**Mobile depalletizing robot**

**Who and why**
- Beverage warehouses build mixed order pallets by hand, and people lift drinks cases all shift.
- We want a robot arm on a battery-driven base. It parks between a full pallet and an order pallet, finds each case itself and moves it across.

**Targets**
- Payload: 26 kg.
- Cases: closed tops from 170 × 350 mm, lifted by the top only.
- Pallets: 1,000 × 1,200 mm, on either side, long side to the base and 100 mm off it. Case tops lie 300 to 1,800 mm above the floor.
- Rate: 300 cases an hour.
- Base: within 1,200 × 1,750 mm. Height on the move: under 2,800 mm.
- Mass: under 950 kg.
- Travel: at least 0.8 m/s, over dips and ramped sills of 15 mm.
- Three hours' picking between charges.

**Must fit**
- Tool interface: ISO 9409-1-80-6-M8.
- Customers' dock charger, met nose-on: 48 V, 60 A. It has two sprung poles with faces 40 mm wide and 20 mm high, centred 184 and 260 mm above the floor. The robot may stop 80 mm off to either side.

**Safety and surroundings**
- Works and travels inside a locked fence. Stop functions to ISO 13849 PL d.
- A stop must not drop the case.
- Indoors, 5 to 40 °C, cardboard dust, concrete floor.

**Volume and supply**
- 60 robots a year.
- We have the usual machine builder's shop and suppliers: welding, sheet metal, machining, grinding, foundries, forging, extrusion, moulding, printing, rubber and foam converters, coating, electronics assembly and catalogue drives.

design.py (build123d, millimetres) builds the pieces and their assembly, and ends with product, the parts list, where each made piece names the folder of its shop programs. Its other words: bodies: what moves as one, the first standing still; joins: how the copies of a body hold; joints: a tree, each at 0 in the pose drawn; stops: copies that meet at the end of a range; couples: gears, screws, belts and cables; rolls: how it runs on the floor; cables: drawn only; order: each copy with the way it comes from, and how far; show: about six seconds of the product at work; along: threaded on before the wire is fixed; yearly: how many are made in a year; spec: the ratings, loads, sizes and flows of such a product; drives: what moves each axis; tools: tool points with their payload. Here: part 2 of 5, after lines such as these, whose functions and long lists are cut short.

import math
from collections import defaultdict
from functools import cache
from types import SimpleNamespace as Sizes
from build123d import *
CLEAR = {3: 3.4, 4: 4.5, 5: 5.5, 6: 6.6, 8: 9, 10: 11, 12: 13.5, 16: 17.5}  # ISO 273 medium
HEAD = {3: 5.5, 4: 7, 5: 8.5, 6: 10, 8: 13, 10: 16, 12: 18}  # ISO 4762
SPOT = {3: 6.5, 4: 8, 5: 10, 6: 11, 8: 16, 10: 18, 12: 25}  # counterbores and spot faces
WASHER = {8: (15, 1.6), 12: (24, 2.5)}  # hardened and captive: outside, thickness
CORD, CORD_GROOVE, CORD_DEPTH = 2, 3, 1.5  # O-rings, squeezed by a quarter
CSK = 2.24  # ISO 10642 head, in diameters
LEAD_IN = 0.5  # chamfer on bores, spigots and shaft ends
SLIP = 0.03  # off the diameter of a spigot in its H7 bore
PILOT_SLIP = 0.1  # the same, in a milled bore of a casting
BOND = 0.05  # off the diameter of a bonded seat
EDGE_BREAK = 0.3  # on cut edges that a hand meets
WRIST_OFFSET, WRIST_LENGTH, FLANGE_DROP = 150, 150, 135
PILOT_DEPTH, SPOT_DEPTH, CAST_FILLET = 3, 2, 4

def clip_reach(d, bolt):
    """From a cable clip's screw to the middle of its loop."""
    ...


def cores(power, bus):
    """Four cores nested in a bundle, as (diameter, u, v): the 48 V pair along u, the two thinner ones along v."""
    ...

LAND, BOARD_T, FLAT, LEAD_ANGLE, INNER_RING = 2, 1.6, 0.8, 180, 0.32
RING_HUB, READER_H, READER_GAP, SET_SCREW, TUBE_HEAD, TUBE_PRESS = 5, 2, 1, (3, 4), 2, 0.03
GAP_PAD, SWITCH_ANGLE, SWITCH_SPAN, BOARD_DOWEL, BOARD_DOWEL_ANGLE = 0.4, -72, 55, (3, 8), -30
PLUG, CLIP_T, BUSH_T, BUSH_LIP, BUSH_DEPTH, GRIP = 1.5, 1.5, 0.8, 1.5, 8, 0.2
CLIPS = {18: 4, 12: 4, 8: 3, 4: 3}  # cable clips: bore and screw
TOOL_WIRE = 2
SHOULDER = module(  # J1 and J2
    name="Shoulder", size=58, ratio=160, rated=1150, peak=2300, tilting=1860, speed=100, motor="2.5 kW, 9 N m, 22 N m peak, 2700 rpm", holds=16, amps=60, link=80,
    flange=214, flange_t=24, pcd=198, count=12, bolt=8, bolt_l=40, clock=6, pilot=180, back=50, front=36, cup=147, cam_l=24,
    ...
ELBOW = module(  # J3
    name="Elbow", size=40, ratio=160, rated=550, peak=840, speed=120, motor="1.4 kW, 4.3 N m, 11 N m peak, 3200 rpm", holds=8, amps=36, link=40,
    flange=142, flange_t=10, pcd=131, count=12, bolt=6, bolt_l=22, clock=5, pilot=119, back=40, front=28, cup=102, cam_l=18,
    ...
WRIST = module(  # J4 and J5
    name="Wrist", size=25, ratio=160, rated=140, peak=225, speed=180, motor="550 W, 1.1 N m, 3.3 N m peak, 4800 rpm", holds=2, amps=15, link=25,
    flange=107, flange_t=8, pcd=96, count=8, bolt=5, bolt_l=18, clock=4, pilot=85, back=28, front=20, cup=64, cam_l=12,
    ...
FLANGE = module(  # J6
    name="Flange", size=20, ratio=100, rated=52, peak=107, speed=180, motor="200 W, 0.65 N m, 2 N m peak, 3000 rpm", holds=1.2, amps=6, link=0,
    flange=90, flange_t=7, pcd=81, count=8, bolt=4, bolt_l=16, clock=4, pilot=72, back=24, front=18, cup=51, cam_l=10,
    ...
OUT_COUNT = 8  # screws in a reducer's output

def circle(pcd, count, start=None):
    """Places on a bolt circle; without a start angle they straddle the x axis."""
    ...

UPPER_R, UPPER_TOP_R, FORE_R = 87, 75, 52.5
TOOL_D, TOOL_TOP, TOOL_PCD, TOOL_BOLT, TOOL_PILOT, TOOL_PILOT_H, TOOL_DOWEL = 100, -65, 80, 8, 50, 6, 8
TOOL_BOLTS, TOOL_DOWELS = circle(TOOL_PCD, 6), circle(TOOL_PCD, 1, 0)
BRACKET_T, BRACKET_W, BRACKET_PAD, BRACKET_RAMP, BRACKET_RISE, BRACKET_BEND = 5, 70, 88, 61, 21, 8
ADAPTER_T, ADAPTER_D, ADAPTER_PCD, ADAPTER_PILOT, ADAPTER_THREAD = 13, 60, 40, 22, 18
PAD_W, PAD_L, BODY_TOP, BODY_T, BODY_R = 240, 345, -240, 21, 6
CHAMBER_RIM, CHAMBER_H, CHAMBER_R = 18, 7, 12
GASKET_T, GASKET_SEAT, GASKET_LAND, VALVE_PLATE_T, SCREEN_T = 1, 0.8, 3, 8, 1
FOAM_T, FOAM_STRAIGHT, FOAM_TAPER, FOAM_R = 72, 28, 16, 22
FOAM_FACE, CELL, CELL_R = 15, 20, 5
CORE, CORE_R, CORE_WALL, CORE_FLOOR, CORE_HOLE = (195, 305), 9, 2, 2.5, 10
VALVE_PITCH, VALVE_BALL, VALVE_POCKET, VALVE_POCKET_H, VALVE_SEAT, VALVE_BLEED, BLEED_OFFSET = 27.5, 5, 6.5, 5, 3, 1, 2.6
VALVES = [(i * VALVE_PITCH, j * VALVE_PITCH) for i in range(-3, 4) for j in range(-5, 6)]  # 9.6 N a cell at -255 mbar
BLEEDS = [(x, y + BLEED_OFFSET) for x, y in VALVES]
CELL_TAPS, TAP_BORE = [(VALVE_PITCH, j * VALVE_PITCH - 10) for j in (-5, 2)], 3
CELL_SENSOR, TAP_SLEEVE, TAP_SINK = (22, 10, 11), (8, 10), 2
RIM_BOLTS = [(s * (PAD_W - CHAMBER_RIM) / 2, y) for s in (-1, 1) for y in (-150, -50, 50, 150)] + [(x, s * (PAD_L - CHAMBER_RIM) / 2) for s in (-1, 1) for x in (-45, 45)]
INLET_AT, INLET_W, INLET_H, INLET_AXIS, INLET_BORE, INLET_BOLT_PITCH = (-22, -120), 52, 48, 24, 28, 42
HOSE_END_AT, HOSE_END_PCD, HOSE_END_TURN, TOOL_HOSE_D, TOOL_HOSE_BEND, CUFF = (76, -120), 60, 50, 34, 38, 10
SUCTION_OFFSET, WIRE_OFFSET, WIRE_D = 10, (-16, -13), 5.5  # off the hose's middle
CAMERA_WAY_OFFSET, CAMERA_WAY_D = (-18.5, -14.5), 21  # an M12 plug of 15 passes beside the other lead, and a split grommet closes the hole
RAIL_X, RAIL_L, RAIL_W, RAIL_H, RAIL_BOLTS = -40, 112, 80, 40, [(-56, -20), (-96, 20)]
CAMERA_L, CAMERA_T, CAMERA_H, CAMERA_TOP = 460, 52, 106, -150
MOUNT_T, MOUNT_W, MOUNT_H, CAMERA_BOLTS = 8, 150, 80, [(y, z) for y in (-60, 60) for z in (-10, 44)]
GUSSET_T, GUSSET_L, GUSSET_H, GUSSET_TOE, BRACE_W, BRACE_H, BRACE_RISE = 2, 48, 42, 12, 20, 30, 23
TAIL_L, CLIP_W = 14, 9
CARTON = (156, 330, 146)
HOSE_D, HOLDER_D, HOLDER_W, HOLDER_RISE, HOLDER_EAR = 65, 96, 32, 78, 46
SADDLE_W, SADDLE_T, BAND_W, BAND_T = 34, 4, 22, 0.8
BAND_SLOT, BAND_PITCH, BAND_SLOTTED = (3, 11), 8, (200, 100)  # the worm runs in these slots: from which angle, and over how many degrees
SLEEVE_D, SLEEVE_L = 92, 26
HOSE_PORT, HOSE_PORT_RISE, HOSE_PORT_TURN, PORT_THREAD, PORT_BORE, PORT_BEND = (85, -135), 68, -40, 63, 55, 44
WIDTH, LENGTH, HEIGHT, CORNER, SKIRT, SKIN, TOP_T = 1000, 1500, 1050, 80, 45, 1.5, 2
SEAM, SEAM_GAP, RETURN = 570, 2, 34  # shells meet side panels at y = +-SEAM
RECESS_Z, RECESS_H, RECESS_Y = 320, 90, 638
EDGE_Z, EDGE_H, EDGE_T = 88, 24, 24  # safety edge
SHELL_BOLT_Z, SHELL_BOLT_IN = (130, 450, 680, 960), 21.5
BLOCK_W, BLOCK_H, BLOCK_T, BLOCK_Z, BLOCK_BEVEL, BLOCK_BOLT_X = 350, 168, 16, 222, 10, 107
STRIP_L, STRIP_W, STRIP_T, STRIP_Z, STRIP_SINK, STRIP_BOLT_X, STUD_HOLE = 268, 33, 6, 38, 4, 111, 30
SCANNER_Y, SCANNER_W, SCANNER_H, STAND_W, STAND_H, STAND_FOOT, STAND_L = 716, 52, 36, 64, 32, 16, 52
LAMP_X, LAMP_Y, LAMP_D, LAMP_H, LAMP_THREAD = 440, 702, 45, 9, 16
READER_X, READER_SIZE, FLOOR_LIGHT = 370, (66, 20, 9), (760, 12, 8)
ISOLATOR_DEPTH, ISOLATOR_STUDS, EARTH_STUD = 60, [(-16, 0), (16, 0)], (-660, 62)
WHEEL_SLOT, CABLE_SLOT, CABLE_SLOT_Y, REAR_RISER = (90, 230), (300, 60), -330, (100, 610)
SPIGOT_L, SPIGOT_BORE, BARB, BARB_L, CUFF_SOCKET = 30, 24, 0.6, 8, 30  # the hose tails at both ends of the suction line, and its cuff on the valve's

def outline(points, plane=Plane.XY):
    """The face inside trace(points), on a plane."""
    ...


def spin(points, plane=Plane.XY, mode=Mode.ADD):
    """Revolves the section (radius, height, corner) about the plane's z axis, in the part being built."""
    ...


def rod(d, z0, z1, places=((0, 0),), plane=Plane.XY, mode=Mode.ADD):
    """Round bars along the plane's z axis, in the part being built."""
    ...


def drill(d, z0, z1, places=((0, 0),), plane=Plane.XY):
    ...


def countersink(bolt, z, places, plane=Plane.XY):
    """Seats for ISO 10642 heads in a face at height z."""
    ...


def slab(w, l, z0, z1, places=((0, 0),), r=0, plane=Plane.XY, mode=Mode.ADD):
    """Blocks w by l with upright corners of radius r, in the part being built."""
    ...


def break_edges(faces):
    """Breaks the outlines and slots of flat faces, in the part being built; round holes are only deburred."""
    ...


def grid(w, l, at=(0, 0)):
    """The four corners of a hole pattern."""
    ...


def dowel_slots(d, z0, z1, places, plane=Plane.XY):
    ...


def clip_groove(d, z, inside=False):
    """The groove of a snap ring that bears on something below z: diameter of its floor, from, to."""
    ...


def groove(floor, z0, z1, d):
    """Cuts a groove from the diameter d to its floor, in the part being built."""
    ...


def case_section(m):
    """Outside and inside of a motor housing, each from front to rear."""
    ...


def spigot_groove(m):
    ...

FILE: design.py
def tie_bolts(m):
    """They draw end shield and motor housing on to the reducer, and are reached from behind."""
    return circle(m.tie_pcd, 4)


def motor_housing(m):
    outside, inside = case_section(m)
    with BuildPart() as case:
        spin(outside + inside[::-1])
        groove(*spigot_groove(m), m.spigot)
        groove(*clip_groove(m.bearing, m.z_clip, True), m.bearing)
        drill(CLEAR[m.small], m.z_wall, m.z_case, tie_bolts(m))
    return case.part


def shield_section(m):
    """Outside and inside of an end shield, each from front to rear. Its rim stands round the brake, seats the drive board and leads its heat into the arm."""
    nose, spigot, end, outer, inner = m.z_case + 2, m.stator / 2, m.z_board, (m.rim_d + m.rim) / 2, (m.rim_d - m.rim) / 2
    return ([(spigot, nose, -LEAD_IN), (spigot, m.z_case), (m.case / 2, m.z_case, -LEAD_IN), (m.case / 2, m.z_shield, -LEAD_IN), (outer, m.z_shield), (outer, end, -0.3)],
            [(spigot - 2, nose), (spigot - 2, m.z_case), (m.race_r, m.z_case, -LEAD_IN), (m.race_r, m.z_shield + LAND), (m.land_d / 2, m.z_shield + LAND), (m.land_d / 2, m.z_shield),
             (inner, m.z_shield), (inner, end, -0.3)])


def brake_bolts(m):
    return circle(m.brake_pcd, 3, 30)


def board_bolts(m):
    return circle(m.rim_d, 3, 0)


def board_dowels(m):
    return circle(m.rim_d, 2, BOARD_DOWEL_ANGLE)


def lead_hole(m):
    return circle(2 * m.lead_r, 1, LEAD_ANGLE)


WINDOWS = (90, LEAD_ANGLE)  # in the rim: for the side socket and a hexagon key, and for the motor's leads


def rim_slot(m, turn, width, z0, z1, mode=Mode.SUBTRACT):
    slab(m.case / 2, width, z0, z1, [(m.rim_d / 2, 0)], plane=Plane.XY.rotated((0, 0, turn)), mode=mode)


def end_shield(m):
    outside, inside = shield_section(m)
    with BuildPart() as shield:
        spin(outside + inside[::-1])
        for turn in WINDOWS:
            rim_slot(m, turn, m.window, m.z_shield, m.z_board)
        rim_slot(m, SWITCH_ANGLE, m.relief, m.z_board + GAP_PAD, m.z_board)
        drill(CLEAR[m.small], m.z_case, m.z_shield, tie_bolts(m))
        drill(SPOT[m.small], m.z_shield, m.z_board, tie_bolts(m))
        drill(m.small, m.z_shield, m.z_shield + m.brake_bolt_l - m.brake_l + 1, brake_bolts(m))
        drill(m.small, m.z_board, m.z_board + 3 * m.small, board_bolts(m))
        drill(BOARD_DOWEL[0], m.z_board, m.z_back + BOARD_DOWEL[1] + 0.5, board_dowels(m))
        drill(m.lead, m.z_case, m.z_shield, lead_hole(m))
    return shield.part


def shaft_section(m):
    """The shaft reaches through the flexspline's cup into a second seal, which keeps the grease out of its bore."""
    top, step, track = m.z_boss + m.inner_seal[2], m.z_cam + m.cam_l + 4, m.inner_seal[0] / 2
    seat, hub, rotor = m.shaft / 2 + 0.005, (m.hub - SLIP) / 2, (m.rotor_bore - BOND) / 2  # bearing seats k5
    ring, collar, z_rotor = m.ring_d / 2, m.rotor_bore / 2 + 2, m.z_stack + 1
    return ([(track, top, -0.3), (track, step), (hub, step, -0.3), (hub, m.z_cam), (seat, m.z_cam, -0.2), (seat, m.z_front), (ring, m.z_front), (ring, m.z_floor - 1), (collar, m.z_floor - 1),
             (collar, z_rotor), (rotor, z_rotor), (rotor, z_rotor - m.stack - 2, -LEAD_IN), (ring, z_rotor - m.stack - 2), (ring, m.z_rear), (seat, m.z_rear),
             (seat, m.z_shield - 1, -0.2), (hub, m.z_shield - 1), (hub, m.z_end, -0.3)],
            [(m.bore / 2, top), (m.bore / 2, m.z_end)])


def shaft_flats(m):
    """From and to, along the shaft: they key the wave generator and the brake's hub."""
    return (m.z_cam, shaft_section(m)[0][1][1]), (m.z_end, m.z_shield - 1)


def shaft_clips(m):
    """Diameter and height of the snap rings before the front bearing and the wave generator."""
    return (m.shaft, m.z_clip), (m.hub, m.z_cam + m.cam_l)


def rotor_shaft(m):
    outside, inside = shaft_section(m)
    with BuildPart() as shaft:
        spin(outside + inside[::-1])
        for d, z in shaft_clips(m):
            groove(*clip_groove(d, z), d)
        for z0, z1 in shaft_flats(m):
            slab(4, m.shaft, z0, z1, [(m.hub / 2 - FLAT + 2, 0)], mode=Mode.SUBTRACT)
    return shaft.part


def cable_tube_section(m):
    """The tube is pressed into the output and runs in a bearing at its rear; it drives the output's encoder, and keeps the cables off the rotor shaft."""
    top, end, r, step = m.front - 1, m.z_mouth, m.tube / 2, m.z_boss + m.inner_seal[2] + 1
    seat, stem = r + TUBE_PRESS / 2, r - 0.005
    return ([(r + 2, top, -0.3), (r + 2, top - TUBE_HEAD), (seat, top - TUBE_HEAD), (seat, step + 1), (stem, step), (stem, end, -0.3)], [(r - m.tube_wall, top), (r - m.tube_wall, end)])


def cable_tube(m):
    outside, inside = cable_tube_section(m)
    with BuildPart() as tube:
        spin(outside + inside[::-1])
    return tube.part


def tube_bush(m):
    """Rounds the cable tube's rear mouth, where the cores turn."""
    r, z = m.tube / 2 - m.tube_wall, m.z_mouth
    with BuildPart() as bush:
        spin([(r - BUSH_T, z + BUSH_DEPTH, 0.4), (r, z + BUSH_DEPTH, -0.3), (r, z), (r + 2.5, z), (r + 2.5, z - BUSH_LIP, 1), (r - BUSH_T, z - BUSH_LIP, 2)])
    return bush.part


def core_grip(m):
    """A split rubber plug, squeezed into the cable tube's front mouth: the cores leave it turning with the next link."""
    r, z, bore = m.tube / 2 - m.tube_wall + GRIP, m.front - 1, (2 * TOOL_WIRE if m is FLANGE else m.clip) / 2
    with BuildPart() as grip:
        spin([(bore, z - 2 * BUSH_DEPTH, 1), (r, z - 2 * BUSH_DEPTH, -0.5), (r, z), (r + 1, z), (r + 1, z + BUSH_LIP), (bore, z + BUSH_LIP, 1)])
    return grip.part


def cable_clip(d):
    """A P-clip; its screw stands at the origin, and the cores run along y."""
    bolt, r = CLIPS[d], d / 2 + CLIP_T
    loop, wide = [(-clip_reach(d, bolt), r)], HEAD[bolt] + 2
    with BuildPart() as clip:
        rod(2 * r, -wide / 2, wide / 2, loop, Plane.XZ)
        rod(wide, 0, CLIP_T)
        slab(-loop[0][0], wide, 0, CLIP_T, [(loop[0][0] / 2, 0)])
        drill(d, -wide, wide, loop, Plane.XZ)
        drill(CLEAR[bolt], 0, CLIP_T)
    return clip.part


def keyed_bore(m, z0, z1):
    """A hub's bore with its flat, in the part being built."""
    with BuildSketch(Plane.XY.offset(z0)) as bore:
        Circle(m.hub / 2)
        with Locations((m.hub / 2 - FLAT + 0.02, 0)):
            Rectangle(4, m.hub, align=(Align.MIN, Align.CENTER), mode=Mode.SUBTRACT)
    extrude(bore.sketch, z1 - z0, mode=Mode.SUBTRACT)


def reducer_ring(m):
    """Circular spline and outer ring of the crossed roller bearing."""
    nose = m.front - PILOT_DEPTH - 1
    with BuildPart() as ring:
        spin([(m.spigot / 2, m.z_wall, -LEAD_IN), ((m.pilot - PILOT_SLIP) / 2, m.z_wall, -1), ((m.pilot - PILOT_SLIP) / 2, 0), (m.flange / 2, 0, -LEAD_IN), (m.flange / 2, m.flange_t, -LEAD_IN),
              (m.pilot / 2, m.flange_t), (m.pilot / 2, nose, -LEAD_IN), (m.out / 2 + 0.2, nose), (m.out / 2 + 0.2, m.z_boss - 1), (m.cup / 2 + 1.5, m.z_boss - 1),
              (m.cup / 2 + 1.5, m.z_cam + m.cam_l), (m.cup / 2 + 0.2, m.z_cam + m.cam_l), (m.cup / 2 + 0.2, m.z_nose), (m.spigot / 2, m.z_nose)])
        drill(CLEAR[m.bolt], 0, m.flange_t, circle(m.pcd, m.count))
        dowel_slots(m.clock, 0, m.flange_t, circle(m.pcd, 1, 0))
        drill(m.small, m.z_wall, m.z_wall + m.tie_thread, tie_bolts(m))
    return ring.part


def out_thread(m):
    return m.out_bolt_l - m.web - m.washer + 2


def reducer_output(m):
    """Flexspline cup and inner ring of the crossed roller bearing."""
    out, (_, seal, seal_w), head = (m.out - PILOT_SLIP) / 2, m.inner_seal, m.front - 1 - TUBE_HEAD
    with BuildPart() as output:
        spin([(m.tube / 2, m.z_boss + seal_w + 1), (seal / 2 - 1, m.z_boss + seal_w + 1), (seal / 2 - 1, m.z_boss + seal_w), (seal / 2, m.z_boss + seal_w), (seal / 2, m.z_boss),
              (m.cup / 2 - 0.8, m.z_boss), (m.cup / 2 - 0.8, m.z_cam), (m.cup / 2, m.z_cam), (m.cup / 2, m.z_boss), (out, m.z_boss), (out, m.front, -LEAD_IN),
              (m.tube / 2 + 2.5, m.front), (m.tube / 2 + 2.5, head), (m.tube / 2, head, -LEAD_IN)])
        drill(m.out_bolt, m.front, m.front - out_thread(m), circle(m.out_pcd, OUT_COUNT))
        drill(m.dowel, m.front, m.front - 1.25 * m.dowel, circle(m.out_pcd, 1, 0))
    return output.part


def wave_generator(m):
    top, rim = m.z_cam + m.cam_l, m.cup / 2 - 1
    with BuildPart() as cam:
        spin([(0, m.z_cam), (rim, m.z_cam, -LEAD_IN), (rim, top, -LEAD_IN), (0.75 * rim, top), (0.75 * rim, top - m.cam_l / 3), (m.hub / 2 + 3, top - m.cam_l / 3), (m.hub / 2 + 3, top), (0, top)])
        keyed_bore(m, m.z_cam, top)
    return cam.part


def stator(m):
    rear, inner, outer = m.z_stack - m.stack, m.air_gap / 2 + 1, m.stator / 2 - 2.5
    with BuildPart() as part:
        spin([(m.air_gap / 2, rear), (inner, rear), (inner, rear - m.winding, -1.5), (outer, rear - m.winding, -1.5), (outer, rear), (m.stator / 2, rear), (m.stator / 2, m.z_stack, -0.3),
              (outer, m.z_stack), (outer, m.z_stack + m.winding, -1.5), (inner, m.z_stack + m.winding, -1.5), (inner, m.z_stack), (m.air_gap / 2, m.z_stack)])
    return part.part


def rotor(m):
    front, rear, r = m.z_stack + 1, m.z_stack - m.stack - 1, m.air_gap / 2 - 0.6
    with BuildPart() as part:
        rod(2 * r, rear, front)
        drill(m.rotor_bore, rear, front)
        with Locations((0, 0, (front + rear) / 2)), PolarLocations(r, 16):
            Box(4, 1, m.stack + 2, mode=Mode.SUBTRACT)  # between the magnets
    return part.part


def ring(outside, inside, height, edge=0):
    with BuildPart() as part:
        spin([(inside / 2, 0, -edge), (outside / 2, 0, -edge), (outside / 2, height, -edge), (inside / 2, height, -edge)])
    return part.part


def bearing_ring(size, outer):
    bore, outside, width = size
    split, edge = bore + INNER_RING * (outside - bore), 0.3 if width > 4 else 0.2
    with BuildPart() as part:
        add(ring(outside, split + 0.2, width, edge) if outer else ring(split, bore, width, edge))
        r, half = bore / 2 + 0.35 * (outside - bore) + 0.1 * outer, 0.2 * width + 0.03 * outer
        spin([(split / 2, -half), (r, -half), (r, half), (split / 2, half)], Plane.XY.offset(width / 2), Mode.SUBTRACT if outer else Mode.ADD)
    return part.part


def wave_washer(m):
    bore, t, high, _ = m.wave

    def rim(d):
        turns = [math.radians(10 * k) for k in range(36)]
        return Edge.make_spline([(d / 2 * math.cos(a), d / 2 * math.sin(a), (high - t) / 2 * (1 + math.cos(3 * a))) for a in turns], periodic=True)
    with BuildPart() as washer:
        extrude(Face.make_surface_from_curves(rim(bore), rim(m.bearing - 0.4)), t, dir=(0, 0, 1))
    return washer.part


def shaft_seal(bore, outside, width):
    r, lip = outside / 2 + 0.02, bore / 2
    with BuildPart() as seal:
        spin([(lip + 0.6, 0), (r, 0, -0.3), (r, width), (r - 1, width), (r - 1, 1), (lip + 1.6, 1), (lip + 1.2, width - 0.5), (lip, width - 1)])
    return seal.part


def cord_ring(bore, cord=CORD):
    with BuildPart() as seal:
        Torus((bore + cord) / 2, cord / 2)
    return seal.part


def brake_body(m):
    """Coil, springs, armature and friction plate, with the room for the disc; drawn released."""
    z, bore, disc = m.z_shield, m.hub / 2 + 4, m.brake_pcd / 2 - m.small
    with BuildPart() as brake:
        spin([(bore, z), (m.brake / 2, z), (m.brake / 2, z - m.brake_l, -LEAD_IN), (bore, z - m.brake_l), (bore, z - 4.6), (disc, z - 4.6), (disc, z - 2), (bore, z - 2)])
        drill(CLEAR[m.small], z, z - m.brake_l, brake_bolts(m))
        drill(m.lead + 2, z, z - m.brake_l, lead_hole(m))  # the motor's leads pass here
    return brake.part


def octagon(flats, z0, z1, mode=Mode.ADD):
    with BuildSketch(Plane.XY.offset(z0)) as face:
        RegularPolygon(flats / 2, 8, major_radius=False)
    extrude(face.sketch, z1 - z0, mode=mode)


def brake_hub(m):
    """Keyed by the shaft's flat, between its shoulder and the encoder's ring."""
    z = m.z_shield - 1
    with BuildPart() as hub:
        octagon(m.hub + 3, z - m.brake_l, z)
        keyed_bore(m, z - m.brake_l, z)
    return hub.part


def brake_disc(m):
    """Slides on the hub's octagon, so that the armature can press it on to the friction plate."""
    z = m.z_shield
    with BuildPart() as disc:
        rod(min(m.brake_pcd - 2 * m.small, 2 * m.lead_r - m.lead - 2) - 1, z - 2.2, z - 4.4)
        octagon(m.hub + 3.04, z - 4.4, z - 2.2, Mode.SUBTRACT)
    return disc.part


def set_screw_seats(m):
    """Where the set screws' points bear: on the shaft's rear flat, and on the cable tube."""
    return Plane((m.hub / 2 - FLAT, 0, m.z_end + 2), z_dir=(1, 0, 0)), Plane((m.tube / 2 - 0.005, 0, m.z_ring - RING_HUB / 2), z_dir=(1, 0, 0))


def motor_encoder_ring(m):
    """Its hub holds the cable tube's bearing."""
    z, r, race, race_w = m.z_end, m.shaft / 2, m.steady[1] - 0.02, m.steady[2]  # N7
    with BuildPart() as part:
        spin([(m.hub / 2, z + RING_HUB), (r + 3, z + RING_HUB), (r + 3, z - 1), (r + 7, z - 1), (r + 7, z - RING_HUB), (race / 2, z - RING_HUB), (race / 2, z - RING_HUB + race_w),
              (race / 2 - 1, z - RING_HUB + race_w), (race / 2 - 1, z), (m.hub / 2, z)])
        drill(SET_SCREW[0], 0, 6, plane=set_screw_seats(m)[0])
    return part.part


def output_encoder_ring(m):
    with BuildPart() as part:
        rod(m.tube + 10, m.z_ring, m.z_ring - RING_HUB)
        drill(m.tube, m.z_ring, m.z_ring - RING_HUB)
        drill(SET_SCREW[0], -1, 6, plane=set_screw_seats(m)[1])
    return part.part


def drive_board(m):
    """Servo drive. Its transistors stand over the end shield's rim, and are cooled through vias and an insulating gap pad."""
    front, back, r, h = m.z_board, m.z_back, m.board / 2, m.parts_h
    (x, y, z), long = m.socket, 2 * m.power
    with BuildPart() as board:
        rod(m.rim_d + m.rim, front, front + GAP_PAD)
        drill(m.rim_d - m.rim, front, front + GAP_PAD)
        rim_slot(m, SWITCH_ANGLE, m.relief - 1, front, front + GAP_PAD, Mode.INTERSECT)
        rod(m.board, front, back)
        drill(m.tube + 3, front, back)
        drill(CLEAR[m.small], front, back, board_bolts(m))
        drill(BOARD_DOWEL[0] + SLIP, front, back, board_dowels(m)[:1])
        dowel_slots(BOARD_DOWEL[0], front, back, board_dowels(m)[1:])
        slab(3, 5, front, front + READER_H, [(m.shaft / 2 + 5, 0)])  # reads the motor's ring
        slab(3, 5, back, back - READER_H, circle(m.tube + 7, 2, 0))  # two opposed readers cancel the output ring's run-out
        slab(m.lead, m.window - 2, front, front + 4, lead_hole(m))  # motor terminals
        with Locations((0, 0, back - 0.75)), PolarLocations(m.rim_d / 2, 6, SWITCH_ANGLE - SWITCH_SPAN / 2, SWITCH_SPAN, endpoint=True):
            Box(0.14 * r, 0.12 * r, 1.5)  # transistors
        rod(0.22 * r, back, back - h, [(-0.6 * r, s * 0.14 * r) for s in (-1, 1)])  # capacitors
        slab(m.side_plug, h, front + h + m.core, back - h, [(0, r - h / 2 - 1)])  # side socket
        slab(1.4 * m.bus, long, back, z, [(x, y + long / 2)])  # rear socket, with a plug for each core
        for d, u, v in cores(m.power, m.bus):
            rod(PLUG * d + 0.1, -y, -y - long, [(x + PLUG * v, z + PLUG * u)], Plane.XZ)
        if m.link:
            slab(0.3 * r, 0.12 * r, back, back - h / 2, [(-0.4 * r, 0.45 * r)])  # fuse
    return board.part


def make_shoulder_motor_housing():
    return motor_housing(SHOULDER)


def make_shoulder_end_shield():
    return end_shield(SHOULDER)


def make_shoulder_rotor_shaft():
    return rotor_shaft(SHOULDER)


def make_shoulder_cable_tube():
    return cable_tube(SHOULDER)


def make_elbow_motor_housing():
    return motor_housing(ELBOW)


def make_elbow_end_shield():
    return end_shield(ELBOW)


def make_elbow_rotor_shaft():
    return rotor_shaft(ELBOW)


def make_elbow_cable_tube():
    return cable_tube(ELBOW)


def make_wrist_motor_housing():
    return motor_housing(WRIST)


def make_wrist_end_shield():
    return end_shield(WRIST)


def make_wrist_rotor_shaft():
    return rotor_shaft(WRIST)


def make_wrist_cable_tube():
    return cable_tube(WRIST)


def make_flange_motor_housing():
    return motor_housing(FLANGE)


def make_flange_end_shield():
    return end_shield(FLANGE)


def make_flange_rotor_shaft():
    return rotor_shaft(FLANGE)


def make_flange_cable_tube():
    return cable_tube(FLANGE)


# ================================================================ fasteners
def socket_head(d, z, depth):
    """A hexagon socket sunk into a head whose top is at z, in the part being built."""
    with BuildSketch(Plane.XY.offset(z)) as key:
        RegularPolygon(0.4 * d, 6, major_radius=False)
    extrude(key.sketch, -depth, mode=Mode.SUBTRACT)


def cap_screw(d, length):  # ISO 4762
    with BuildPart() as screw:
        spin([(0, -length), (d / 2, -length, -0.1 * d), (d / 2, 0), (HEAD[d] / 2, 0), (HEAD[d] / 2, d, -0.1 * d), (0, d)])
        socket_head(d, d, 0.55 * d)
    return screw.part


def washer_screw(d, length):  # ISO 10644; the washer bears at z = 0
    outside, t = WASHER[d]
    with BuildPart() as screw:
        add(cap_screw(d, length).moved(Pos(0, 0, t)))
        rod(outside, 0, t)
    return screw.part


def button_screw(d, length):  # ISO 7380
    with BuildPart() as screw:
        spin([(0, -length), (d / 2, -length, -0.1 * d), (d / 2, 0), (0.95 * d, 0), (0.95 * d, 0.1 * d), (0.7 * d, 0.42 * d), (0.4 * d, 0.55 * d), (0, 0.55 * d)])
        socket_head(0.8 * d, 0.55 * d, 0.33 * d)
    return screw.part


def sunk_screw(d, length):  # ISO 10642
    with BuildPart() as screw:
        spin([(0, -length), (d / 2, -length, -0.1 * d), (d / 2, d * (1 - CSK) / 2), (CSK * d / 2, 0), (0, 0)])
        socket_head(0.8 * d, 0, 0.42 * d)
    return screw.part


def set_screw(d, length):  # ISO 4026
    with BuildPart() as screw:
        spin([(0, -length), (d / 2, -length, -d / 6), (d / 2, 0, -0.1 * d), (0, 0)])
        socket_head(0.625 * d, 0, length / 2)
    return screw.part


def shoulder_screw(d, length, head, thread, thread_l):  # ISO 7379
    with BuildPart() as screw:
        rod(1.5 * d, 0, head)
        rod(d - SLIP, 0, -length)
        rod(thread, -length, -length - thread_l)
        socket_head(0.625 * d, head, 0.4 * d)
    return screw.part


def hexagon(flats, z0, z1):
    with BuildSketch(Plane.XY.offset(z0)) as face:
        RegularPolygon(flats / 2, 6, major_radius=False)
    extrude(face.sketch, z1 - z0)

def nut(d, flats, height, locking=0):
    with BuildPart() as part:
        hexagon(flats, 0, height)
        if locking:
            spin([(0, height), (0.47 * flats, height), (0.4 * flats, locking), (0, locking)])
        drill(d, 0, max(height, locking))
    return part.part


def clinch_nut():
    with BuildPart() as part:
        rod(11, 0, 4)
        rod(8.75, 0, -0.9)
        drill(6, -1, 4)
    return part.part


def insert(d, length):
    with BuildPart() as part:
        rod(d + 1, 0, -length)
        drill(d, 0, -length)
    return part.part


def make_lead_gland():
    with BuildPart() as gland:
        rod(LAMP_THREAD, 0, -8)
        hexagon(19, 0, 5)
        spin([(0, 5), (8, 5), (8, 9), (9.5, 9), (9.5, 22, 5), (0, 22)])
        drill(5.2, -8, 22)
    return gland.part


def make_grommet():
    with BuildPart() as grommet:
        spin([(6.1, -BRACKET_T), (CAMERA_WAY_D / 2, -BRACKET_T, -0.4), (CAMERA_WAY_D / 2, 0), (CAMERA_WAY_D / 2 + 2, 0), (CAMERA_WAY_D / 2 + 2, 1.5, 1), (6.1, 1.5)])
    return grommet.part


def dowel(d, length=0):  # ISO 2338, 2.5 d long if no length is given
    length = length or 2.5 * d
    with BuildPart() as pin:
        spin([(0, 0), (d / 2, 0, -0.1 * d), (d / 2, length, -0.1 * d), (0, length)])
    return pin.part


def standoff(d, length):
    with BuildPart() as post:
        hexagon(min(1.5 * d + 1, 8), 0, length)
        rod(d, 0, 1 - 2 * d)
        drill(d, length, length - 2 * d)
    return post.part


# ================================================================ gripper, camera and hose fittings
BRACKET_Z = -FLANGE_DROP - BRACKET_T
BODY_BOTTOM = BODY_TOP - BODY_T
VALVE_TOP = BODY_BOTTOM
VALVE_BOTTOM = VALVE_TOP - VALVE_PLATE_T
FOAM_TOP = VALVE_BOTTOM - SCREEN_T
CORE_BOTTOM = FOAM_TOP - FOAM_T + FOAM_FACE
ADAPTER_BOLTS, INLET_BOLTS = circle(ADAPTER_PCD, 4), grid(INLET_BOLT_PITCH, INLET_BOLT_PITCH, INLET_AT)
HOSE_END_BOLTS = [(HOSE_END_AT[0] + u, HOSE_END_AT[1] + v) for u, v in circle(HOSE_END_PCD, 3, HOSE_END_TURN)]
SUCTION_AT = (HOSE_END_AT[0] + SUCTION_OFFSET, HOSE_END_AT[1])
CAMERA_WAY = (HOSE_END_AT[0] + CAMERA_WAY_OFFSET[0], HOSE_END_AT[1] + CAMERA_WAY_OFFSET[1])  # the camera's cables enter the hose here
HOSE_END_Z, HOSE_END_H, HOSE_END_FLOOR = BRACKET_RISE - FLANGE_DROP, 46, 24
BRACKET_TURN, BRACKET_REACH = math.degrees(math.atan2(HOSE_END_AT[1], HOSE_END_AT[0])), math.hypot(*HOSE_END_AT)
BRACKET_HOLES = [(TOOL_PILOT + 0.5, [(0, 0)]), (CLEAR[TOOL_BOLT], TOOL_BOLTS), (TOOL_DOWEL + 0.4, TOOL_DOWELS)]
PAD_HOLES = [(TOOL_HOSE_D + 2, [SUCTION_AT]), (CLEAR[5], HOSE_END_BOLTS), (CAMERA_WAY_D, [CAMERA_WAY])]


def bracket_plan(reach):
    """The outrigger from above, with its pad at that reach."""
    with BuildSketch() as plan:
        Circle(TOOL_D / 2)
        with Locations(Rot(0, 0, BRACKET_TURN)):
            Rectangle(reach, BRACKET_W, align=(Align.MIN, Align.CENTER))
            with Locations((reach, 0)):
                Circle(BRACKET_PAD / 2)
    return plan.sketch


def make_hose_bracket():
    """An outrigger under the tool flange, cranked up at 45 degrees."""
    def face(side):
        s, z, r = BRACKET_RAMP - side * BRACKET_T / 2 * math.tan(math.pi / 8), BRACKET_Z + (1 + side) * BRACKET_T / 2, BRACKET_BEND + BRACKET_T / 2
        return [(-TOOL_D, z), (s, z, r - side * BRACKET_T / 2), (s + BRACKET_RISE, z + BRACKET_RISE, r + side * BRACKET_T / 2), (2 * BRACKET_REACH, z + BRACKET_RISE)]
    with BuildPart() as bracket:
        extrude(outline(face(1) + face(-1)[::-1], Plane.XZ.rotated((0, 0, BRACKET_TURN))), TOOL_D, both=True)
        extrude(bracket_plan(BRACKET_REACH), BRACKET_Z - 1, mode=Mode.INTERSECT)
        for d, places in BRACKET_HOLES + PAD_HOLES:
            drill(d, BRACKET_Z, HOSE_END_Z, places)
    return bracket.part


ADAPTER_OUTSIDE = [((TOOL_PILOT - SLIP) / 2, TOOL_PILOT_H - 1 - FLANGE_DROP, -LEAD_IN), ((TOOL_PILOT - SLIP) / 2, BRACKET_Z), (TOOL_D / 2, BRACKET_Z, -LEAD_IN),
                   (TOOL_D / 2, BRACKET_Z - ADAPTER_T, -LEAD_IN), (ADAPTER_D / 2, BRACKET_Z - ADAPTER_T, 2), (ADAPTER_D / 2, BODY_TOP, -LEAD_IN),
                   ((ADAPTER_PILOT - SLIP) / 2, BODY_TOP), ((ADAPTER_PILOT - SLIP) / 2, BODY_TOP - PILOT_DEPTH, -LEAD_IN)]


def make_tool_adapter():
    with BuildPart() as adapter:
        spin([(0, ADAPTER_OUTSIDE[0][1]), *ADAPTER_OUTSIDE, (0, ADAPTER_OUTSIDE[-1][1])])
        drill(CLEAR[TOOL_BOLT], BRACKET_Z, BRACKET_Z - ADAPTER_T, TOOL_BOLTS)
        dowel_slots(TOOL_DOWEL, BRACKET_Z, BRACKET_Z - ADAPTER_T, TOOL_DOWELS)
        drill(8, BODY_TOP, BODY_TOP + ADAPTER_THREAD, ADAPTER_BOLTS)
    return adapter.part


CHAMBER = (PAD_W - 2 * CHAMBER_RIM, PAD_L - 2 * CHAMBER_RIM)
GASKET = (PAD_W - 2 * GASKET_LAND, PAD_L - 2 * GASKET_LAND)
CHAMBER_TOP, ADAPTER_SINK, TOP_THREAD, RIM_SINK = BODY_BOTTOM + CHAMBER_H, 4, 9, 7
O_RINGS = {"Adapter seal": (52, (0, 0)), "Inlet seal": (32, INLET_AT)}  # bore and place


def make_gripper_body():
    with BuildPart() as body:
        slab(PAD_W, PAD_L, BODY_BOTTOM, BODY_TOP, r=BODY_R)
        break_edges(body.faces().filter_by(Plane.XY))
        slab(*CHAMBER, BODY_BOTTOM, CHAMBER_TOP, r=CHAMBER_R, mode=Mode.SUBTRACT)
        spin([(0, BODY_TOP), (ADAPTER_PILOT / 2 + LEAD_IN, BODY_TOP), (ADAPTER_PILOT / 2, BODY_TOP - LEAD_IN), (ADAPTER_PILOT / 2, BODY_TOP - PILOT_DEPTH - 1), (0, BODY_TOP - PILOT_DEPTH - 1)], mode=Mode.SUBTRACT)
        drill(CLEAR[8], BODY_TOP, CHAMBER_TOP, ADAPTER_BOLTS)
        drill(SPOT[8], CHAMBER_TOP, CHAMBER_TOP + ADAPTER_SINK, ADAPTER_BOLTS)
        drill(INLET_BORE, BODY_TOP, CHAMBER_TOP, [INLET_AT])
        drill(5, BODY_TOP, BODY_TOP - TOP_THREAD, INLET_BOLTS)
        drill(6, BODY_TOP, BODY_TOP - TOP_THREAD, RAIL_BOLTS)
        drill(5, BODY_TOP, CHAMBER_TOP, CELL_TAPS)
        drill(TAP_SLEEVE[0], CHAMBER_TOP, CHAMBER_TOP + TAP_SINK, CELL_TAPS)
        slab(*GASKET, BODY_BOTTOM, BODY_BOTTOM + GASKET_SEAT, r=CHAMBER_R, mode=Mode.SUBTRACT)  # the land round it limits the gasket's squeeze
        drill(CLEAR[5], BODY_BOTTOM, BODY_TOP, RIM_BOLTS)
        drill(SPOT[5], BODY_TOP - RIM_SINK, BODY_TOP, RIM_BOLTS)
        chamfer(body.edges().group_by(Axis.Z)[-1].filter_by(GeomType.CIRCLE).filter_by(lambda e: math.isclose(2 * e.radius, SPOT[5])), EDGE_BREAK)
        for bore, at in O_RINGS.values():
            r = bore / 2
            spin([(r, 0), (r + CORD_GROOVE, 0), (r + CORD_GROOVE, -CORD_DEPTH), (r, -CORD_DEPTH)], Plane((*at, BODY_TOP)), Mode.SUBTRACT)
    return body.part


def make_gasket():
    with BuildPart() as gasket:
        slab(GASKET[0] - 2, GASKET[1] - 2, 0, GASKET_T, r=CHAMBER_R)
        slab(*CHAMBER, 0, GASKET_T, r=CHAMBER_R, mode=Mode.SUBTRACT)
        drill(CLEAR[5], 0, GASKET_T, RIM_BOLTS)
    return gasket.part


def make_valve_plate():
    """Under each seat lies a ball, which the draught of an uncovered hole lifts shut; a bleed hole passes beside it."""
    seat = VALVE_BOTTOM + VALVE_POCKET_H
    with BuildPart() as plate:
        slab(PAD_W, PAD_L, VALVE_BOTTOM, VALVE_TOP, r=BODY_R)
        drill(VALVE_POCKET, VALVE_BOTTOM, seat, VALVES)
        with Locations(*[(x, y, seat) for x, y in VALVES]):
            Cone(VALVE_POCKET / 2, 0, VALVE_POCKET / 2 / math.tan(math.radians(59)), align=(Align.CENTER, Align.CENTER, Align.MIN), mode=Mode.SUBTRACT)
        drill(VALVE_SEAT, seat, VALVE_TOP, VALVES)
        drill(VALVE_BLEED, seat - 1, VALVE_TOP, BLEEDS)
        drill(TAP_BORE, VALVE_BOTTOM, VALVE_TOP, CELL_TAPS)
        drill(5, VALVE_BOTTOM, VALVE_TOP, RIM_BOLTS)
    return plate.part


def make_valve_ball():
    with BuildPart() as ball:
        Sphere(VALVE_BALL / 2)
    return ball.part


def valve_screen_blank():
    with BuildPart() as screen:
        with BuildSketch(Plane.XY.offset(FOAM_TOP)):
            RectangleRounded(PAD_W, PAD_L, BODY_R)
            with Locations(*VALVES):
                SlotOverall(10, 2.5, mode=Mode.SUBTRACT)
            with Locations(*CELL_TAPS):
                Circle(TAP_BORE / 2, mode=Mode.SUBTRACT)
        extrude(amount=SCREEN_T)
    return screen.part


def make_valve_screen():
    with BuildPart() as screen:
        add(valve_screen_blank())
        chamfer(screen.faces().sort_by(Axis.Z)[0].outer_wire().edges(), EDGE_BREAK)  # its corners stand out over the foam
    return screen.part


def make_foam_pad():
    """Closed-cell sponge: a sealing face, and a skirt round the core."""
    with BuildPart() as pad:
        slab(PAD_W, PAD_L, FOAM_TOP - FOAM_STRAIGHT, FOAM_TOP, r=FOAM_R)
        extrude(pad.faces().sort_by(Axis.Z)[0], FOAM_T - FOAM_STRAIGHT, taper=math.degrees(math.atan2(FOAM_TAPER, FOAM_T - FOAM_STRAIGHT)))
        slab(*CORE, CORE_BOTTOM, FOAM_TOP, r=CORE_R, mode=Mode.SUBTRACT)
        slab(CELL, CELL, CORE_BOTTOM, FOAM_TOP - FOAM_T, VALVES, CELL_R, mode=Mode.SUBTRACT)
    return pad.part


def make_pad_core():
    """A grid of ducts, one from each valve to its cell; its floor backs the foam's webs."""
    with BuildPart() as core:
        slab(*CORE, CORE_BOTTOM, FOAM_TOP, r=CORE_R)
        with BuildSketch(Plane.XY.offset(FOAM_TOP)):
            with Locations(*VALVES):
                RectangleRounded(VALVE_PITCH - CORE_WALL, VALVE_PITCH - CORE_WALL, CORE_WALL)
            RectangleRounded(CORE[0] - 2 * CORE_WALL, CORE[1] - 2 * CORE_WALL, CORE_R - CORE_WALL, mode=Mode.INTERSECT)
        extrude(amount=CORE_BOTTOM + CORE_FLOOR - FOAM_TOP, mode=Mode.SUBTRACT)
        drill(CORE_HOLE, CORE_BOTTOM, CORE_BOTTOM + CORE_FLOOR, VALVES)
    return core.part


def make_cell_sensor():
    with BuildPart() as sensor:
        slab(*CELL_SENSOR[:2], 0, CELL_SENSOR[2], r=2)
        rod(5, 0, -6)
        drill(2, -6, 2)
    return sensor.part


def make_carton():
    with BuildPart() as carton:
        slab(*CARTON[:2], 0, -CARTON[2], r=2)
    return carton.part


INLET_SIDE = Plane((INLET_W / 2, 0, INLET_AXIS), (0, 1, 0), (1, 0, 0))
SENSOR_THREAD, INLET_R, INLET_ROOF = 10, 4, INLET_AXIS + INLET_BORE / 2 + 1


def make_inlet_block():
    with BuildPart() as block:
        slab(INLET_W, INLET_W, 0, INLET_H, r=INLET_R)
        drill(INLET_BORE, 0, INLET_ROOF)
        drill(INLET_BORE - 2, 0, -INLET_W / 2, plane=INLET_SIDE)
        drill(TOOL_HOSE_D - 2, 0, -CUFF, plane=INLET_SIDE)
        drill(CLEAR[5], 0, INLET_H, grid(INLET_BOLT_PITCH, INLET_BOLT_PITCH))
        drill(SENSOR_THREAD, INLET_AXIS, INLET_H)
    return block.part


def make_pressure_sensor():
    with BuildPart() as sensor:
        rod(SENSOR_THREAD, 0, -9)
        hexagon(24, 0, 12)
        spin([(0, 12), (11, 12), (11, 30, 4), (0, 30)])
        drill(3, -9, 4)
    return sensor.part


def make_tool_hose():
    """Clear polyurethane hose with a wire helix, from the inlet block up into the floor of the hose end."""
    (x0, y), x1, z0, z1 = (INLET_AT[0] + INLET_W / 2, INLET_AT[1]), SUCTION_AT[0], BODY_TOP + INLET_AXIS, HOSE_END_Z
    with BuildPart() as hose:
        with BuildLine() as path:
            FilletPolyline((x0, y, z0), (x1, y, z0), (x1, y, z1 + CUFF), radius=TOOL_HOSE_BEND)
        way = path.wire()
        with BuildSketch(Plane(way @ 0, z_dir=way % 0)):
            Circle(TOOL_HOSE_D / 2 - 1 - BOND)
            Circle(TOOL_HOSE_D / 2 - 3, mode=Mode.SUBTRACT)
        sweep(path=way)
        for along in range(TAIL_L + 2, int(way.length) - CUFF - BRACKET_T, 9):
            rib = Plane(way @ (along / way.length), z_dir=way % (along / way.length))
            spin([(TOOL_HOSE_D / 2 - 2, -1.5), (TOOL_HOSE_D / 2 + 1, -1.5, 1), (TOOL_HOSE_D / 2 + 1, 1.5, 1), (TOOL_HOSE_D / 2 - 2, 1.5)], rib)
    return hose.part


def make_hose_tail():
    with BuildPart() as tail:
        spin([(INLET_BORE / 2 - 1.5, -CUFF), (TOOL_HOSE_D / 2 - 1 - BOND, -CUFF, -LEAD_IN), (TOOL_HOSE_D / 2 - 1 - BOND, 0), (INLET_BORE / 2, 0), (INLET_BORE / 2, TAIL_L, -LEAD_IN), (INLET_BORE / 2 - 1.5, TAIL_L)])
    return tail.part


def worm_lock(r, width):
    """Housing and screw of a worm-drive band of radius r, on its -x side, in the part being built."""
    d = 0.5 * width + 3
    slab(d, 1.6 * d, -width / 2, width / 2, [(-r - d / 2 + 2, 0)], 2)
    rod(0.6 * d, -1.3 * d, 1.5 * d, [(-r - d / 2, 0)], Plane.XZ)
    rod(0.9 * d, 1.5 * d, 2 * d, [(-r - d / 2, 0)], Plane.XZ)


def make_hose_clip():
    r = TOOL_HOSE_D / 2 - 1 - BOND
    with BuildPart() as clip:
        rod(2 * (r + BAND_T), -CLIP_W / 2, CLIP_W / 2)
        worm_lock(r, CLIP_W)
        drill(2 * r, -CLIP_W, CLIP_W)
    return clip.part


def make_hose_protector():
    """A wear ring that clips into the hose's corrugations."""
    with BuildPart() as guard:
        spin([(HOSE_D / 2 - 3, -SLEEVE_L / 2, 3), (SLEEVE_D / 2, -SLEEVE_L / 2, 10), (SLEEVE_D / 2, SLEEVE_L / 2, 10), (HOSE_D / 2 - 3, SLEEVE_L / 2, 3)])
    return guard.part


def barbed_tail(z):
    """Outside of a tail for the suction line, from its root at height z to its tip."""
    r, top = INLET_BORE / 2, z + SPIGOT_L
    return [(r, z), (r, top - BARB_L), (r + BARB, top - BARB_L), (r - BARB, top)]


def make_hose_end():
    """The main hose snaps in from above. In its floor the suction line meets the tool hose, and the camera's cables pass.
    The line is first pushed over a barbed tail and cemented: the main hose leaves no room for a clip."""
    bore, barb, line = HOSE_D / 2 + 0.3, HOSE_END_FLOOR + 8, [(SUCTION_OFFSET, 0)]
    root = HOSE_END_FLOOR - CUFF
    with BuildPart() as end:
        spin([(0, 0), (42, 0, 2), (50, 6, 4), (50, 18), (58, 20, 4), (58, 34, 4), (52, 36), (52, HOSE_END_H, 5), (bore, HOSE_END_H, -2),
              (bore, barb + 3), (bore - 1.1, barb + 0.5), (bore - 1.1, barb), (bore, barb), (bore, HOSE_END_FLOOR), (0, HOSE_END_FLOOR)])  # the barb catches a corrugation
        slab(24, 26, 8, 38, [(-56, 0)], 3)  # lug
        drill(TOOL_HOSE_D - 2, 0, CUFF, line)
        drill(INLET_BORE, 0, HOSE_END_FLOOR, line)
        drill(TOOL_HOSE_D + 0.4, root, HOSE_END_FLOOR, line)
        spin([(INLET_BORE / 2, CUFF), *barbed_tail(root), (SPIGOT_BORE / 2, root + SPIGOT_L), (SPIGOT_BORE / 2, root)], Plane((SUCTION_OFFSET, 0, 0)))  # hose tail
        drill(CAMERA_WAY_D, 0, HOSE_END_FLOOR, [CAMERA_WAY_OFFSET])
        drill(6, 0, 10, circle(HOSE_END_PCD, 3, HOSE_END_TURN))  # heat-set inserts
    return end.part


def rail_section():
    """A 40 x 80 slotted profile: its outline and its two cores, as (y, z) about the middle."""
    def slot(turn, at, reach):
        c, s = round(math.cos(math.radians(turn))), round(math.sin(math.radians(turn)))
        return [(c * (reach - deep) - s * (at + side), s * (reach - deep) + c * (at + side)) for side, deep in ((-4, 0), (-4, 4), (-9, 4), (-9, 7), (-5, 12), (5, 12), (9, 7), (9, 4), (4, 4), (4, 0))]
    w, h = RAIL_W / 2, RAIL_H / 2
    return [(w, -h), *slot(0, 0, w), (w, h), *slot(90, -h, h), *slot(90, h, h), (-w, h), *slot(180, 0, w), (-w, -h), *slot(270, -h, h), *slot(270, h, h)], [(-h, 0), (h, 0)]


RAIL_Z, MOUNT_X, RAIL_SINK, RAIL_THREAD = BODY_TOP + RAIL_H / 2, RAIL_X - RAIL_L, 12, 20
MOUNT_FACE = Plane((MOUNT_X - MOUNT_T, 0, RAIL_Z), (0, -1, 0), (-1, 0, 0))  # the camera's side of its plate
# Gusset and brace count from the corner between the rail's top and the plate's back.
GUSSET_OUTLINE = [(0, 0), (GUSSET_L, 0), (GUSSET_L, GUSSET_TOE), (BRACE_W, GUSSET_H), (0, GUSSET_H)]
GUSSET_BOLTS, CHEEK_BOLTS = [(GUSSET_L - 14, y) for y, _ in rail_section()[1]], grid(9, 16, (BRACE_W / 2, BRACE_RISE))
BRACE_L, BRACE_BOLTS, BRACE_THREAD = RAIL_W - 2 * GUSSET_T, [(s * 15, BRACE_RISE) for s in (-1, 1)], 10
PLATE_BOLTS = [(y, z + RAIL_H / 2) for y, z in BRACE_BOLTS]


def make_camera_rail():
    section, cores = rail_section()
    with BuildPart() as rail:
        extrude(outline(section, Plane.YZ.offset(MOUNT_X)), RAIL_L, dir=(1, 0, 0))
        drill(8, MOUNT_X, MOUNT_X + RAIL_THREAD, cores, Plane.YZ)
        drill(CLEAR[6], -RAIL_H / 2, RAIL_H / 2, RAIL_BOLTS)
        drill(SPOT[6], RAIL_H / 2 - RAIL_SINK, RAIL_H / 2, RAIL_BOLTS)
    return rail.part


def make_camera_plate():
    with BuildPart() as plate:
        slab(MOUNT_W, MOUNT_H, -MOUNT_T, 0, [(0, (MOUNT_H - RAIL_H) / 2)], r=8)
        drill(CLEAR[8], 0, -MOUNT_T, rail_section()[1])
        countersink(8, 0, rail_section()[1])
        drill(CLEAR[5], 0, -MOUNT_T, CAMERA_BOLTS + PLATE_BOLTS)
        countersink(5, 0, PLATE_BOLTS)
    return plate.part


def make_camera_gusset():
    """A channel on the rail, whose two cheeks stay the camera's plate."""
    def face(t):
        y, bend = RAIL_W / 2 - t, 2 * GUSSET_T - t
        return [(-y, GUSSET_H), (-y, t, bend), (y, t, bend), (y, GUSSET_H)]
    with BuildPart() as gusset:
        extrude(outline(face(0) + face(GUSSET_T)[::-1], Plane.YZ), GUSSET_L, dir=(1, 0, 0))
        extrude(outline(GUSSET_OUTLINE, Plane.XZ), RAIL_W, both=True, mode=Mode.INTERSECT)
        drill(CLEAR[6], 0, GUSSET_T, GUSSET_BOLTS)
        drill(CLEAR[4], -RAIL_W, RAIL_W, CHEEK_BOLTS, Plane.XZ)
    return gusset.part


def make_camera_brace():
    with BuildPart() as brace:
        slab(BRACE_W, BRACE_H, -BRACE_L / 2, BRACE_L / 2, [(BRACE_W / 2, BRACE_RISE)], plane=Plane.XZ)
        for s in (-1, 1):
            drill(4, s * BRACE_L / 2, s * (BRACE_L / 2 - BRACE_THREAD), CHEEK_BOLTS, Plane.XZ)
        drill(5, 0, BRACE_THREAD, BRACE_BOLTS, Plane.YZ)
    return brace.part


def make_slot_nut():
    with BuildPart() as part:
        extrude(outline([(-7, -4), (7, -4), (7, -7), (4.5, -10.5), (-4.5, -10.5), (-7, -7)], Plane.YZ), 10, both=True)
        drill(6, 0, -11)
    return part.part


CAMERA_PLUGS = [(190, 16), (150, 38)]  # along the camera, and from its mounting face


def make_camera():
    """Stereo camera with a projector; x along it, y up, z away from its plate."""
    half, top = CAMERA_L / 2, CAMERA_TOP - RAIL_Z
    low = top - CAMERA_H
    with BuildPart() as camera:
        extrude(outline([(half, top, 6), (half, low, 6), (half - 30, low, 6), (half - 120, low + 22, 20), (120 - half, low + 22, 20), (30 - half, low, 6), (-half, low, 6), (-half, top, 6)]), CAMERA_T, dir=(0, 0, 1))
        chamfer(camera.faces().sort_by(Axis.Z)[-1].edges(), 3)
        for s in (-1, 1):  # the face falls away toward its lower corners
            a, b, c = Vector(s * (half - 8), top, CAMERA_T), Vector(s * (half - 110), low + 20, CAMERA_T), Vector(s * half, low, CAMERA_T - 7)
            slab(CAMERA_L, CAMERA_L, 0, 20, plane=Plane(a, z_dir=(b - a).cross(c - a) * s), mode=Mode.SUBTRACT)
        slab(8, 6, 0, CAMERA_T - 10, [(s * half, low + 14 + 13 * k) for s in (-1, 1) for k in range(7)], mode=Mode.SUBTRACT)  # cooling ribs
        for s in (-1, 1):  # lens windows
            drill(34, -14, 3, plane=Plane((s * (half - 75), low + 11, CAMERA_T / 2), z_dir=(-s * 22, 90, 0)))
        drill(24, low, low + 25, [(0, -CAMERA_T / 2)], Plane((0, 0, 0), (1, 0, 0), (0, 1, 0)))
        rod(15, top, top + 22, [(x, -z) for x, z in CAMERA_PLUGS], Plane((0, 0, 0), (1, 0, 0), (0, 1, 0)))  # M12 plugs
        drill(5, 0, 10, CAMERA_BOLTS)
    return camera.part


HOLDER_EARS = [(s * HOLDER_EAR, 0) for s in (-1, 1)]
ACROSS = Plane((HOLDER_RISE, 0, 0), (0, 1, 0), (1, 0, 0))  # where a holder's halves meet


def holder_ring(side):
    """Half of a holder's ring with its two ears, in the part being built; the hose runs along z at x = HOLDER_RISE."""
    r, bore, w = HOLDER_D / 2, HOSE_D / 2 + 1, HOLDER_W / 2
    spin([(bore, -w, 4), (r - 3, -w, 2), (r - 3, 6 - w), (r, 6 - w, 2), (r, w - 6, 2), (r - 3, w - 6), (r - 3, w, 2), (bore, w, 4)], Plane((HOLDER_RISE, 0, 0)))
    slab(2 * HOLDER_EAR + 16, 16, -12, 12, r=6, plane=ACROSS)
    drill(2 * bore, -w, w, [(HOLDER_RISE, 0)])
    slab(200, 200, 0, -side * 100, plane=ACROSS, mode=Mode.SUBTRACT)


def saddle_seat(r):
    """From the axis of a tube of radius r to the crown of a holder's saddle, which fits the forearm and stands on its two edges on a thicker tube."""
    return math.sqrt(r ** 2 - (SADDLE_W / 2) ** 2) + FORE_R - math.sqrt(FORE_R ** 2 - (SADDLE_W / 2) ** 2)


def make_holder_base():
    with BuildPart() as base:
        holder_ring(-1)
        extrude(outline([(-SADDLE_T, -SADDLE_W / 2), (22, -SADDLE_W / 2, 8), (48, -28), (40, 0), (48, 28), (22, SADDLE_W / 2, 8), (-SADDLE_T, SADDLE_W / 2)], Plane.XY.offset(2 - HOLDER_W / 2)), HOLDER_W - 4, dir=(0, 0, 1))
        drill(2 * FORE_R, -HOLDER_W, HOLDER_W, [(-FORE_R, 0)])  # the saddle bears on the tube right under the band
        slab(4, 2 * SADDLE_W, -BAND_W / 2 - 0.5, BAND_W / 2 + 0.5, [(SADDLE_T + 2, 0)], mode=Mode.SUBTRACT)  # the band passes here
        slab(14, SADDLE_W - 12, -HOLDER_W, HOLDER_W, [(20, 0)], 4, mode=Mode.SUBTRACT)  # lightens the pedestal
        drill(5, 0, -9, HOLDER_EARS, ACROSS)  # heat-set inserts
    return base.part


def make_holder_cap():
    with BuildPart() as cap:
        holder_ring(1)
        drill(CLEAR[4], 0, 40, HOLDER_EARS, ACROSS)
        drill(SPOT[4], 10, 40, HOLDER_EARS, ACROSS)
    return cap.part


def band_clamp(r):
    """A steel band round a tube of radius r and over a holder's saddle. Its slotted tail is threaded through the saddle and into the worm opposite."""
    def loop(grow):
        x, y, rr = saddle_seat(r) + SADDLE_T + grow, SADDLE_W / 2 + grow, r + grow
        a = math.atan2(y, x) + math.acos(rr / math.hypot(x, y))
        touch = (rr * math.cos(a), rr * math.sin(a))
        with BuildSketch() as face:
            with BuildLine():
                Polyline(touch, (x, y), (x, -y), (touch[0], -touch[1]))
                ThreePointArc(touch, (-rr, 0), (touch[0], -touch[1]))
            make_face()
        return face.sketch
    with BuildPart() as band:
        extrude(loop(BAND_T), BAND_W / 2, dir=(0, 0, 1), both=True)
        worm_lock(r, BAND_W)
        extrude(loop(0), BAND_W, dir=(0, 0, 1), both=True, mode=Mode.SUBTRACT)
        with PolarLocations(r, round(math.radians(BAND_SLOTTED[1]) * r / BAND_PITCH), *BAND_SLOTTED):
            Box(4 * BAND_T, *BAND_SLOT, mode=Mode.SUBTRACT)
    return band.part


PORT_MOUTH = Plane((0, -HOSE_PORT_RISE + 10, HOSE_PORT_RISE), (1, 0, 0), (0, -1, 0))


def make_hose_port():
    """Elbow fitting through the deck, with its mouth toward -y."""
    with BuildPart() as port:
        hexagon(96, 0, 10)
        with BuildLine() as path:
            FilletPolyline((0, 0, 8), (0, 0, HOSE_PORT_RISE), PORT_MOUTH.origin, radius=PORT_BEND)
        with BuildSketch(Plane.XY.offset(8)):
            Circle(40)
        sweep(path=path.wire())
        with BuildSketch(PORT_MOUTH):
            RegularPolygon(54, 8, rotation=22.5)
        extrude(amount=22)
        rod(PORT_THREAD, 0, -16)
        drill(HOSE_D + 1, 0, 22, plane=PORT_MOUTH)
        with BuildSketch(Plane.XY.offset(8)):
            Circle(PORT_BORE / 2)
        sweep(path=path.wire(), mode=Mode.SUBTRACT)
        drill(PORT_BORE, 8, -16)
    return port.part


# ================================================================ cabinet: shells, panels and what they carry
TOP_Z = HEIGHT - TOP_T
FRONT = Plane((0, -LENGTH / 2, 0), (1, 0, 0), (0, -1, 0))  # the outside of the front shell
SHELL_BOLTS = [(s * (WIDTH / 2 - SHELL_BOLT_IN), z) for s in (-1, 1) for z in SHELL_BOLT_Z]
EDGE_LEAD = (-REAR_RISER[0], EDGE_Z)
BLOCK_BOLTS = [(s * BLOCK_BOLT_X, 0) for s in (-1, 1)]
STRIPS = [(0, s * STRIP_Z) for s in (-1, 1)]
CLINCH_HOLE = 8.75


def end_shell(z0, z1, holes=()):
    """Wraps one end of the cabinet; its return flanges are screwed to the corner posts from inside."""
    def face(t):
        x, y, corner, bend = WIDTH / 2 - t, LENGTH / 2 - t, CORNER - t, 2 * SKIN - t
        return [(RETURN - WIDTH / 2, -SEAM - t), (-x, -SEAM - t, bend), (-x, -y, corner), (x, -y, corner), (x, -SEAM - t, bend), (WIDTH / 2 - RETURN, -SEAM - t)]
    with BuildPart() as shell:
        extrude(outline(face(0) + face(SKIN)[::-1], Plane.XY.offset(z0)), z1 - z0, dir=(0, 0, 1))
        slab(2 * WIDTH, LENGTH - 2 * RECESS_Y, RECESS_Z, RECESS_Z + RECESS_H, [(0, -LENGTH / 2)], mode=Mode.SUBTRACT)
        cut = shell.faces().filter_by(lambda f: f.area < SKIN * f.outer_wire().length)  # the sheet's narrow faces
        chamfer([edge for face in cut for edge in face.edges() if abs(edge.length - SKIN) > 0.01], EDGE_BREAK)
        drill(CLINCH_HOLE, SEAM - 1, SEAM + SKIN + 1, SHELL_BOLTS, Plane.XZ)
        drill(CLEAR[4], -WIDTH, WIDTH, [EARTH_STUD], Plane.YZ)
        for d, places in holes:
            drill(d, 0, -SKIN, places, FRONT)
    return shell.part


# Upper shell and skirt are rolled apart; their seam beside the recess is welded and ground flush
UPPER_SHELL = (RECESS_Z, TOP_Z)
REAR_SKIRT = (SKIRT, RECESS_Z, [(8, [EDGE_LEAD])])
FRONT_SKIRT = (SKIRT, RECESS_Z, [*REAR_SKIRT[2], (CLEAR[6] + 1, [(x, BLOCK_Z) for x, _ in BLOCK_BOLTS]), (STUD_HOLE, [(0, BLOCK_Z + z) for _, z in STRIPS])])


def make_upper_shell():
    return end_shell(*UPPER_SHELL)


def make_front_skirt():
    return end_shell(*FRONT_SKIRT)


def make_rear_skirt():
    return end_shell(*REAR_SKIRT)


STAND_BOLTS = [(s * (STAND_W + STAND_FOOT + 4) / 2, 0) for s in (-1, 1)]
SCANNER_BOLTS = [(s * 16, 0) for s in (-1, 1)]
SCANNER_LEAD_Z = RECESS_Z + STAND_H + 12
READER_Y, READER_HOLE, SCANNER_HOLE = LENGTH / 2 - 18, 8, CAMERA_WAY_D
LINER_FLOOR_HOLES = [(LAMP_THREAD + 0.5, [(s * LAMP_X, -LAMP_Y) for s in (-1, 1)]), (CLEAR[4], [(x, -SCANNER_Y) for x, _ in STAND_BOLTS])]


def inside_shell(z0, z1, mode):
    slab(WIDTH - 2 * SKIN, LENGTH - 2 * SKIN, z0, z1, r=CORNER - SKIN, mode=mode)


def make_recess_liner():
    """Floor and back wall of the recess."""
    y, z0, z1 = LENGTH / 2, RECESS_Z, RECESS_Z + RECESS_H
    with BuildPart() as liner:
        extrude(outline([(-y, z0), (-RECESS_Y, z0, SKIN), (-RECESS_Y, z1), (SKIN - RECESS_Y, z1), (SKIN - RECESS_Y, z0 - SKIN, 2 * SKIN), (-y, z0 - SKIN)], Plane.YZ), WIDTH, both=True)
        inside_shell(z0 - SKIN, z1, Mode.INTERSECT)
        for d, places in LINER_FLOOR_HOLES:
            drill(d, z0, z0 - SKIN, places)
        drill(SCANNER_HOLE, RECESS_Y, RECESS_Y - SKIN, [(0, SCANNER_LEAD_Z)], Plane.XZ)
    return liner.part


def make_recess_roof():
    with BuildPart() as roof:
        slab(WIDTH, LENGTH - 2 * RECESS_Y + 10, 0, SKIN, [(0, -LENGTH / 2)])
        inside_shell(0, SKIN, Mode.INTERSECT)
        drill(READER_HOLE, 0, SKIN, [(READER_X, -READER_Y)])
    return roof.part


def make_scanner_stand():
    def face(t):
        x, foot = STAND_W / 2 - t, STAND_W / 2 + STAND_FOOT
        return [(-foot, SKIN - t), (-x, SKIN - t, SKIN + t), (-x, STAND_H - t, 2 * SKIN - t), (x, STAND_H - t, 2 * SKIN - t), (x, SKIN - t, SKIN + t), (foot, SKIN - t)]
    with BuildPart() as stand:
        extrude(outline(face(0) + face(SKIN)[::-1], Plane.XZ), STAND_L / 2, both=True)
        drill(CLEAR[4], 0, SKIN, STAND_BOLTS)
        drill(CLEAR[3], STAND_H - SKIN, STAND_H, SCANNER_BOLTS)
    return stand.part


def make_scanner():
    with BuildPart() as scanner:
        slab(SCANNER_W, SCANNER_W, 0, 20, r=8)
        spin([(0, 20), (SCANNER_W / 2 - 2, 20), (SCANNER_W / 2 - 5, SCANNER_H, 3), (0, SCANNER_H)])
        drill(3, 0, 8, SCANNER_BOLTS)
    return scanner.part


def make_corner_lamp():
    with BuildPart() as lamp:
        spin([(0, -14), (LAMP_THREAD / 2, -14), (LAMP_THREAD / 2, 0), (LAMP_D / 2, 0), (LAMP_D / 2, LAMP_H, 3), (0, LAMP_H)])
    return lamp.part


def block(w, l, h, r=2):
    with BuildPart() as part:
        slab(w, l, 0, h, r=r)
    return part.part
